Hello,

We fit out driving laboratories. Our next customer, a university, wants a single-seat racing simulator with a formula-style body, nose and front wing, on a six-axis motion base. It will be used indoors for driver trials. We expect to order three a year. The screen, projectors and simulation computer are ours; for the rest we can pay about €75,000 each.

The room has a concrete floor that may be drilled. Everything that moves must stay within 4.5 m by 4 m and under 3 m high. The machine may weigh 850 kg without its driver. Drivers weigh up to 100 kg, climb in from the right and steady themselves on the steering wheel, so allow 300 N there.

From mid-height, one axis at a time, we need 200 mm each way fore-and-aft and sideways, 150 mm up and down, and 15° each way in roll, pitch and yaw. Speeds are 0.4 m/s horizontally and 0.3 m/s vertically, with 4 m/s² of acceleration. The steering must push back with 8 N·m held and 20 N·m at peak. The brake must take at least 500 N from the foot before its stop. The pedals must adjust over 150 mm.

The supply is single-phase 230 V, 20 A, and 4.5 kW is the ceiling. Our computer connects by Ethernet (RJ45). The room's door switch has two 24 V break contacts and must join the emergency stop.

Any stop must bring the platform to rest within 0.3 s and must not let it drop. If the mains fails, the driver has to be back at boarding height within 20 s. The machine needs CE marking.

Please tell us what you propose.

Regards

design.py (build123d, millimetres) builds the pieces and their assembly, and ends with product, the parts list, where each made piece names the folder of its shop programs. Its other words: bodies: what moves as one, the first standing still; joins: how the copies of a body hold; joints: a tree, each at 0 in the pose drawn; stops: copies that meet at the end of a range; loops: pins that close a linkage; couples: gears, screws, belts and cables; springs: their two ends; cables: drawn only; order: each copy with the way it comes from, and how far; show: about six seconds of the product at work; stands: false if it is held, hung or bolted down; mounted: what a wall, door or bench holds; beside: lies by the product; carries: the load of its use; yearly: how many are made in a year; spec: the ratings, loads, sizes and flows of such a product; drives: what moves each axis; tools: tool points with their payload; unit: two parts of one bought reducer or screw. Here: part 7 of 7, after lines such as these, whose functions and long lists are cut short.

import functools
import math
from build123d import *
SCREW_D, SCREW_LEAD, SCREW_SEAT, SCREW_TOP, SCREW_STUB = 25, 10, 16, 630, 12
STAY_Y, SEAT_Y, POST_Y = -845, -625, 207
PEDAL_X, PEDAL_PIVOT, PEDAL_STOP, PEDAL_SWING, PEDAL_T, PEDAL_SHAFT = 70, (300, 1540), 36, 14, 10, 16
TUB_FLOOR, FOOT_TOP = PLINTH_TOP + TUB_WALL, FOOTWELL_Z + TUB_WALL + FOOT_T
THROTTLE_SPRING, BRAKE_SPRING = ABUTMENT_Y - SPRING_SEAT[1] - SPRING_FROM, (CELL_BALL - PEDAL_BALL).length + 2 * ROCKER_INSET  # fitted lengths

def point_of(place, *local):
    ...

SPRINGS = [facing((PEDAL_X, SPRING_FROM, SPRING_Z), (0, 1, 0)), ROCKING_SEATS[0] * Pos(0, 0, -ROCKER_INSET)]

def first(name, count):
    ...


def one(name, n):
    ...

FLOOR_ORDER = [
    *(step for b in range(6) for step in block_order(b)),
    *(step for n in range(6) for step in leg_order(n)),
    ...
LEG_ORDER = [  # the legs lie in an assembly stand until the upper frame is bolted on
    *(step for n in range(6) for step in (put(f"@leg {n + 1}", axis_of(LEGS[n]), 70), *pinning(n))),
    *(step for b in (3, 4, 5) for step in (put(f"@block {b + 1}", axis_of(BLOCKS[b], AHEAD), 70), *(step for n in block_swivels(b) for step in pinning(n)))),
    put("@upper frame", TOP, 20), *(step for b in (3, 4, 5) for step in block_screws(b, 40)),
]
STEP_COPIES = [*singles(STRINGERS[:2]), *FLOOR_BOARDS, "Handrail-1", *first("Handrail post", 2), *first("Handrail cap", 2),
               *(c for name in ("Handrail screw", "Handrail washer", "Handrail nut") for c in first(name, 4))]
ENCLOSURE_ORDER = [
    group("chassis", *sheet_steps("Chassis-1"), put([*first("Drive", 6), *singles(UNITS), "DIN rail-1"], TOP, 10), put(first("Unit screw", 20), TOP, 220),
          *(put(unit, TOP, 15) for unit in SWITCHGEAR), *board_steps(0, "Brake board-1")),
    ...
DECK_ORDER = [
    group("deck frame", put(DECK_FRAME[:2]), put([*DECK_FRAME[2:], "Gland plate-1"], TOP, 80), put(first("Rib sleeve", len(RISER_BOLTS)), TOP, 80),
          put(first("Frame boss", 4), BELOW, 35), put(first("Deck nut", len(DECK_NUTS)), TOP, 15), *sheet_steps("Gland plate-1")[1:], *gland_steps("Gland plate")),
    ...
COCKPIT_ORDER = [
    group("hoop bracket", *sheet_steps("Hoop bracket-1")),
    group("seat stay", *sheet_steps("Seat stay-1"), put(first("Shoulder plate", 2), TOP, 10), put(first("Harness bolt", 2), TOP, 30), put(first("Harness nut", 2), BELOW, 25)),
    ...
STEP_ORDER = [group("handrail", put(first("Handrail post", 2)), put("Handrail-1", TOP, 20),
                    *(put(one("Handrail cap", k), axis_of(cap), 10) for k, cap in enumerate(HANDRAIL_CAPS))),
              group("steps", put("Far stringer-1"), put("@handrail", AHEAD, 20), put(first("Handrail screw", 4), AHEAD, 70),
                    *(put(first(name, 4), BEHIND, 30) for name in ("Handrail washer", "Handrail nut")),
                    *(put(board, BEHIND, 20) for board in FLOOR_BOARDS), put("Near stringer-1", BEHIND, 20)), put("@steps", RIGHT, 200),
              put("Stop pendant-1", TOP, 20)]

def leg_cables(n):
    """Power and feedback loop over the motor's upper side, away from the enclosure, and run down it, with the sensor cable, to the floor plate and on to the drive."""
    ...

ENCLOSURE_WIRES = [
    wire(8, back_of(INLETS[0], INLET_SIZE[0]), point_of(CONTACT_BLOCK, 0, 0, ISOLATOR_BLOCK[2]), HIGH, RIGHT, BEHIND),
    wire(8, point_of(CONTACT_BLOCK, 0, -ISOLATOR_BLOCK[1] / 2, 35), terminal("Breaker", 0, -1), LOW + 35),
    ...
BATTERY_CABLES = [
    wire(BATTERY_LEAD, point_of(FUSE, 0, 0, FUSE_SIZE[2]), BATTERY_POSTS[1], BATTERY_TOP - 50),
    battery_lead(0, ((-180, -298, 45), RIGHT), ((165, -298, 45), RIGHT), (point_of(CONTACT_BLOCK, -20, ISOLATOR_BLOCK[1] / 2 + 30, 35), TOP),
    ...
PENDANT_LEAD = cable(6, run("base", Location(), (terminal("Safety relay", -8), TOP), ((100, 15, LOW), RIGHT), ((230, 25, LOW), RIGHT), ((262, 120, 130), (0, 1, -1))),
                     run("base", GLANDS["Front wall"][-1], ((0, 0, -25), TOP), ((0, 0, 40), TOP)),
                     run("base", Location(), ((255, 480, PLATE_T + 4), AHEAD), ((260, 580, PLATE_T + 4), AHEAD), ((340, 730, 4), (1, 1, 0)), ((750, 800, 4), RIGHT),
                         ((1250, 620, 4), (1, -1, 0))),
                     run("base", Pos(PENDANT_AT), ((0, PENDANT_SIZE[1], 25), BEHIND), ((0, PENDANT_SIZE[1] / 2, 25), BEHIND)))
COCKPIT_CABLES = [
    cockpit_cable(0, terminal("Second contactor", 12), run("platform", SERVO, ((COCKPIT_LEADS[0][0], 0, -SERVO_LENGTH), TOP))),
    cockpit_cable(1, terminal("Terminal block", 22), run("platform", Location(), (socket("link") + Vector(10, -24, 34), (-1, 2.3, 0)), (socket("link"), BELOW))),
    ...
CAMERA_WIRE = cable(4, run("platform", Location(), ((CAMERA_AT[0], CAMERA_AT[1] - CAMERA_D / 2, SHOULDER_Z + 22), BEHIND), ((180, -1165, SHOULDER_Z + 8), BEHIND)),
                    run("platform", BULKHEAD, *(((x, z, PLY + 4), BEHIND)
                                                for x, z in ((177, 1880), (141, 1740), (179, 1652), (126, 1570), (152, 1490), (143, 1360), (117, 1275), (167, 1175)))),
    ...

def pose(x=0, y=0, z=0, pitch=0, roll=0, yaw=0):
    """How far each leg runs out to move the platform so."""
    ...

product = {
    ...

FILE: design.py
    # The rod's twist also screws the nut along, by 0.8 mm at most, which the controller allows for; the couple leaves it out
    "couples": [couple for n in range(6) for couple in (
        {"follows": f"screw {n + 1}", "drive": f"leg {n + 1}.slide", "ratio": -360 / SCREW_LEAD, "between": [one("Ball screw", n), one("Ball nut", n)], "unit": True},
        {"follows": f"rotor {n + 1}", "drive": f"screw {n + 1}", "between": [one("Motor pulley", n), one("Screw pulley", n)], "belt": one("Belt", n)})],
    "springs": [{"copy": f"{name.capitalize()} spring-1", "from": [name, list(spring.position)], "to": ["pedal box", list(point_of(spring, 0, 0, length))]}
                for name, spring, length in zip(("throttle", "brake"), SPRINGS, (THROTTLE_SPRING, BRAKE_SPRING))],
    "drives": [  # a leg: the motor's torque x 1.5 of the belt x 2 pi / 10 mm of lead, at 88 % efficiency
        *({"joint": f"leg {n + 1}.slide", "by": [one("Motor", n), one("Motor shaft", n)], "rated": 2900, "peak": 8300, "speed": 333, "brake": True} for n in range(6)),
        {"joint": "steering", "by": ["Steering servo-1", "Servo shaft-1"], "rated": 10, "peak": 25, "speed": 1200},
    ],
    "tools": [{"on": "Seat-1", "at": [0, SEAT_Y, TUB_FLOOR + 200], "payload_kg": 100}],
    "carries": [{"on": ["Seat-1"], "newtons": 1000}],
    # Mains, 230 V 20 A in 2.5 mm2: inlet, isolator, first breaker, filter, the inverter's transfer relay, second breaker and two contactors in series. Chassis, panels and
    #   platform are earthed at their studs, the motors by their cables; the faces that the platform's bolts clamp are masked, so the earth reaches seat, pedals and steering.
    # Earth faults: both breakers trip at 30 mA. On batteries the inverter earths its neutral, so the second breaker guards legs and cockpit on either source. An auxiliary
    #   contact of each breaker lies in the inverter's remote-on loop, and another in the stop circuit: a trip keeps the inverter off, sets the brakes and opens the contactors.
    # DC bus, 325 V 14 A (60 A peak), from the DC supply: six drives of 6 A (15 A peak); the braking resistor takes what the legs give back.
    # 24 V 10 A, from the control supply through the backup unit: controller, safety relay, contactor coils, drive logic, fans, both boards, camera.
    # Batteries, 24 V 47 A at most in 10 mm2: the 50 A fuse, the isolator's third pole and the battery terminals, which feed the inverter (37 A) and, by a 15 A fuse and
    #   2.5 mm2, the backup unit (10 A). The open isolator thus cuts both mains and batteries, and nothing stays live or drains them.
    # Mains failure: the inverter feeds the bus from the batteries and tells the controller, which stops the legs, lowers the platform to its boarding position at
    #   30 mm/s and sets the brakes. Whenever it stands braked without mains, the controller shuts the backup unit down, and with its 24 V the inverter.
    # Stop circuit: the driver's button, the operator's pendant, the service button on the lid and the door switch of the room, which keeps people away from the legs, lie
    #   in series on the safety relay's two channels. It is a stop of category 1: the instant contacts make the drives stop the legs under power, in 0.1 s; after 0.3 s two
    #   contacts in series cut the brakes' supply; after 0.5 s the contactors and the safe torque off open. The controller resets it at the operator's command.
    #   The steering stops in category 0: two of the instant contacts open its servo's safe torque off, by a cable that passes no board or processor.
    # Each leg: motor and brake by its power cable (4 x 1.5 and 2 x 0.75 mm2), resolver by its feedback cable, and two end sensors and two overtravel switches by
    #   the junction box and the sensor cable, all to its own drive. An overtravel switch stops the leg from full speed in 7 mm, short of the buffer. The brake board
    #   switches the six brakes, 0.7 A each.
    # Cockpit: 230 V and earth from the second contactor to the steering servo; 24 V, the controller's RS-485 and the stop circuit from the terminal block to the cockpit
    #   board, which takes the servo's signals, the throttle sensor, the load cell, the stop button and, by the quick release and the slip ring, the paddles. The camera has
    #   its own lead to the controller's second Ethernet port.
    # A cable of several cores is drawn as one
    "cables": [*(c for n in range(6) for c in leg_cables(n)), *ENCLOSURE_WIRES, *BATTERY_CABLES, *COCKPIT_CABLES, PENDANT_LEAD, CAMERA_WIRE],
    # Every thread in metal that moves with legs or platform goes in with threadlocker, unless its nut locks itself.
    "order": FLOOR_ORDER + ENCLOSURE_ORDER + LEG_ORDER + DECK_ORDER + COCKPIT_ORDER + STEP_ORDER,
    "stands": False,
    "mounted": ["Floor plate-1", *first("Anchor", 6)],
    "beside": [*STEP_COPIES, "Stop pendant-1"],
    "show": [
        {"move": {**pose(y=90, z=40, pitch=8), "throttle": PEDAL_SWING}, "seconds": 1.2},  # pulling away
        {"move": {**pose(y=-90, pitch=-8), "throttle": 0, "brake": PEDAL_SWING}, "seconds": 1.2},  # braking
        {"move": {**pose(x=-80, roll=10, yaw=8), "brake": 0, "steering": 90}, "seconds": 1.2},  # a left-hand bend
        {"move": {**pose(x=80, roll=-10, yaw=-8), "steering": -90}, "seconds": 1.4},
        {"move": {**pose(z=160), "steering": 0}, "seconds": 1},  # over a crest
        {"move": pose(), "seconds": 0.8},
    ],
    "spec": {"grams": 770000, "volts": 230, "watts": 4500},
}
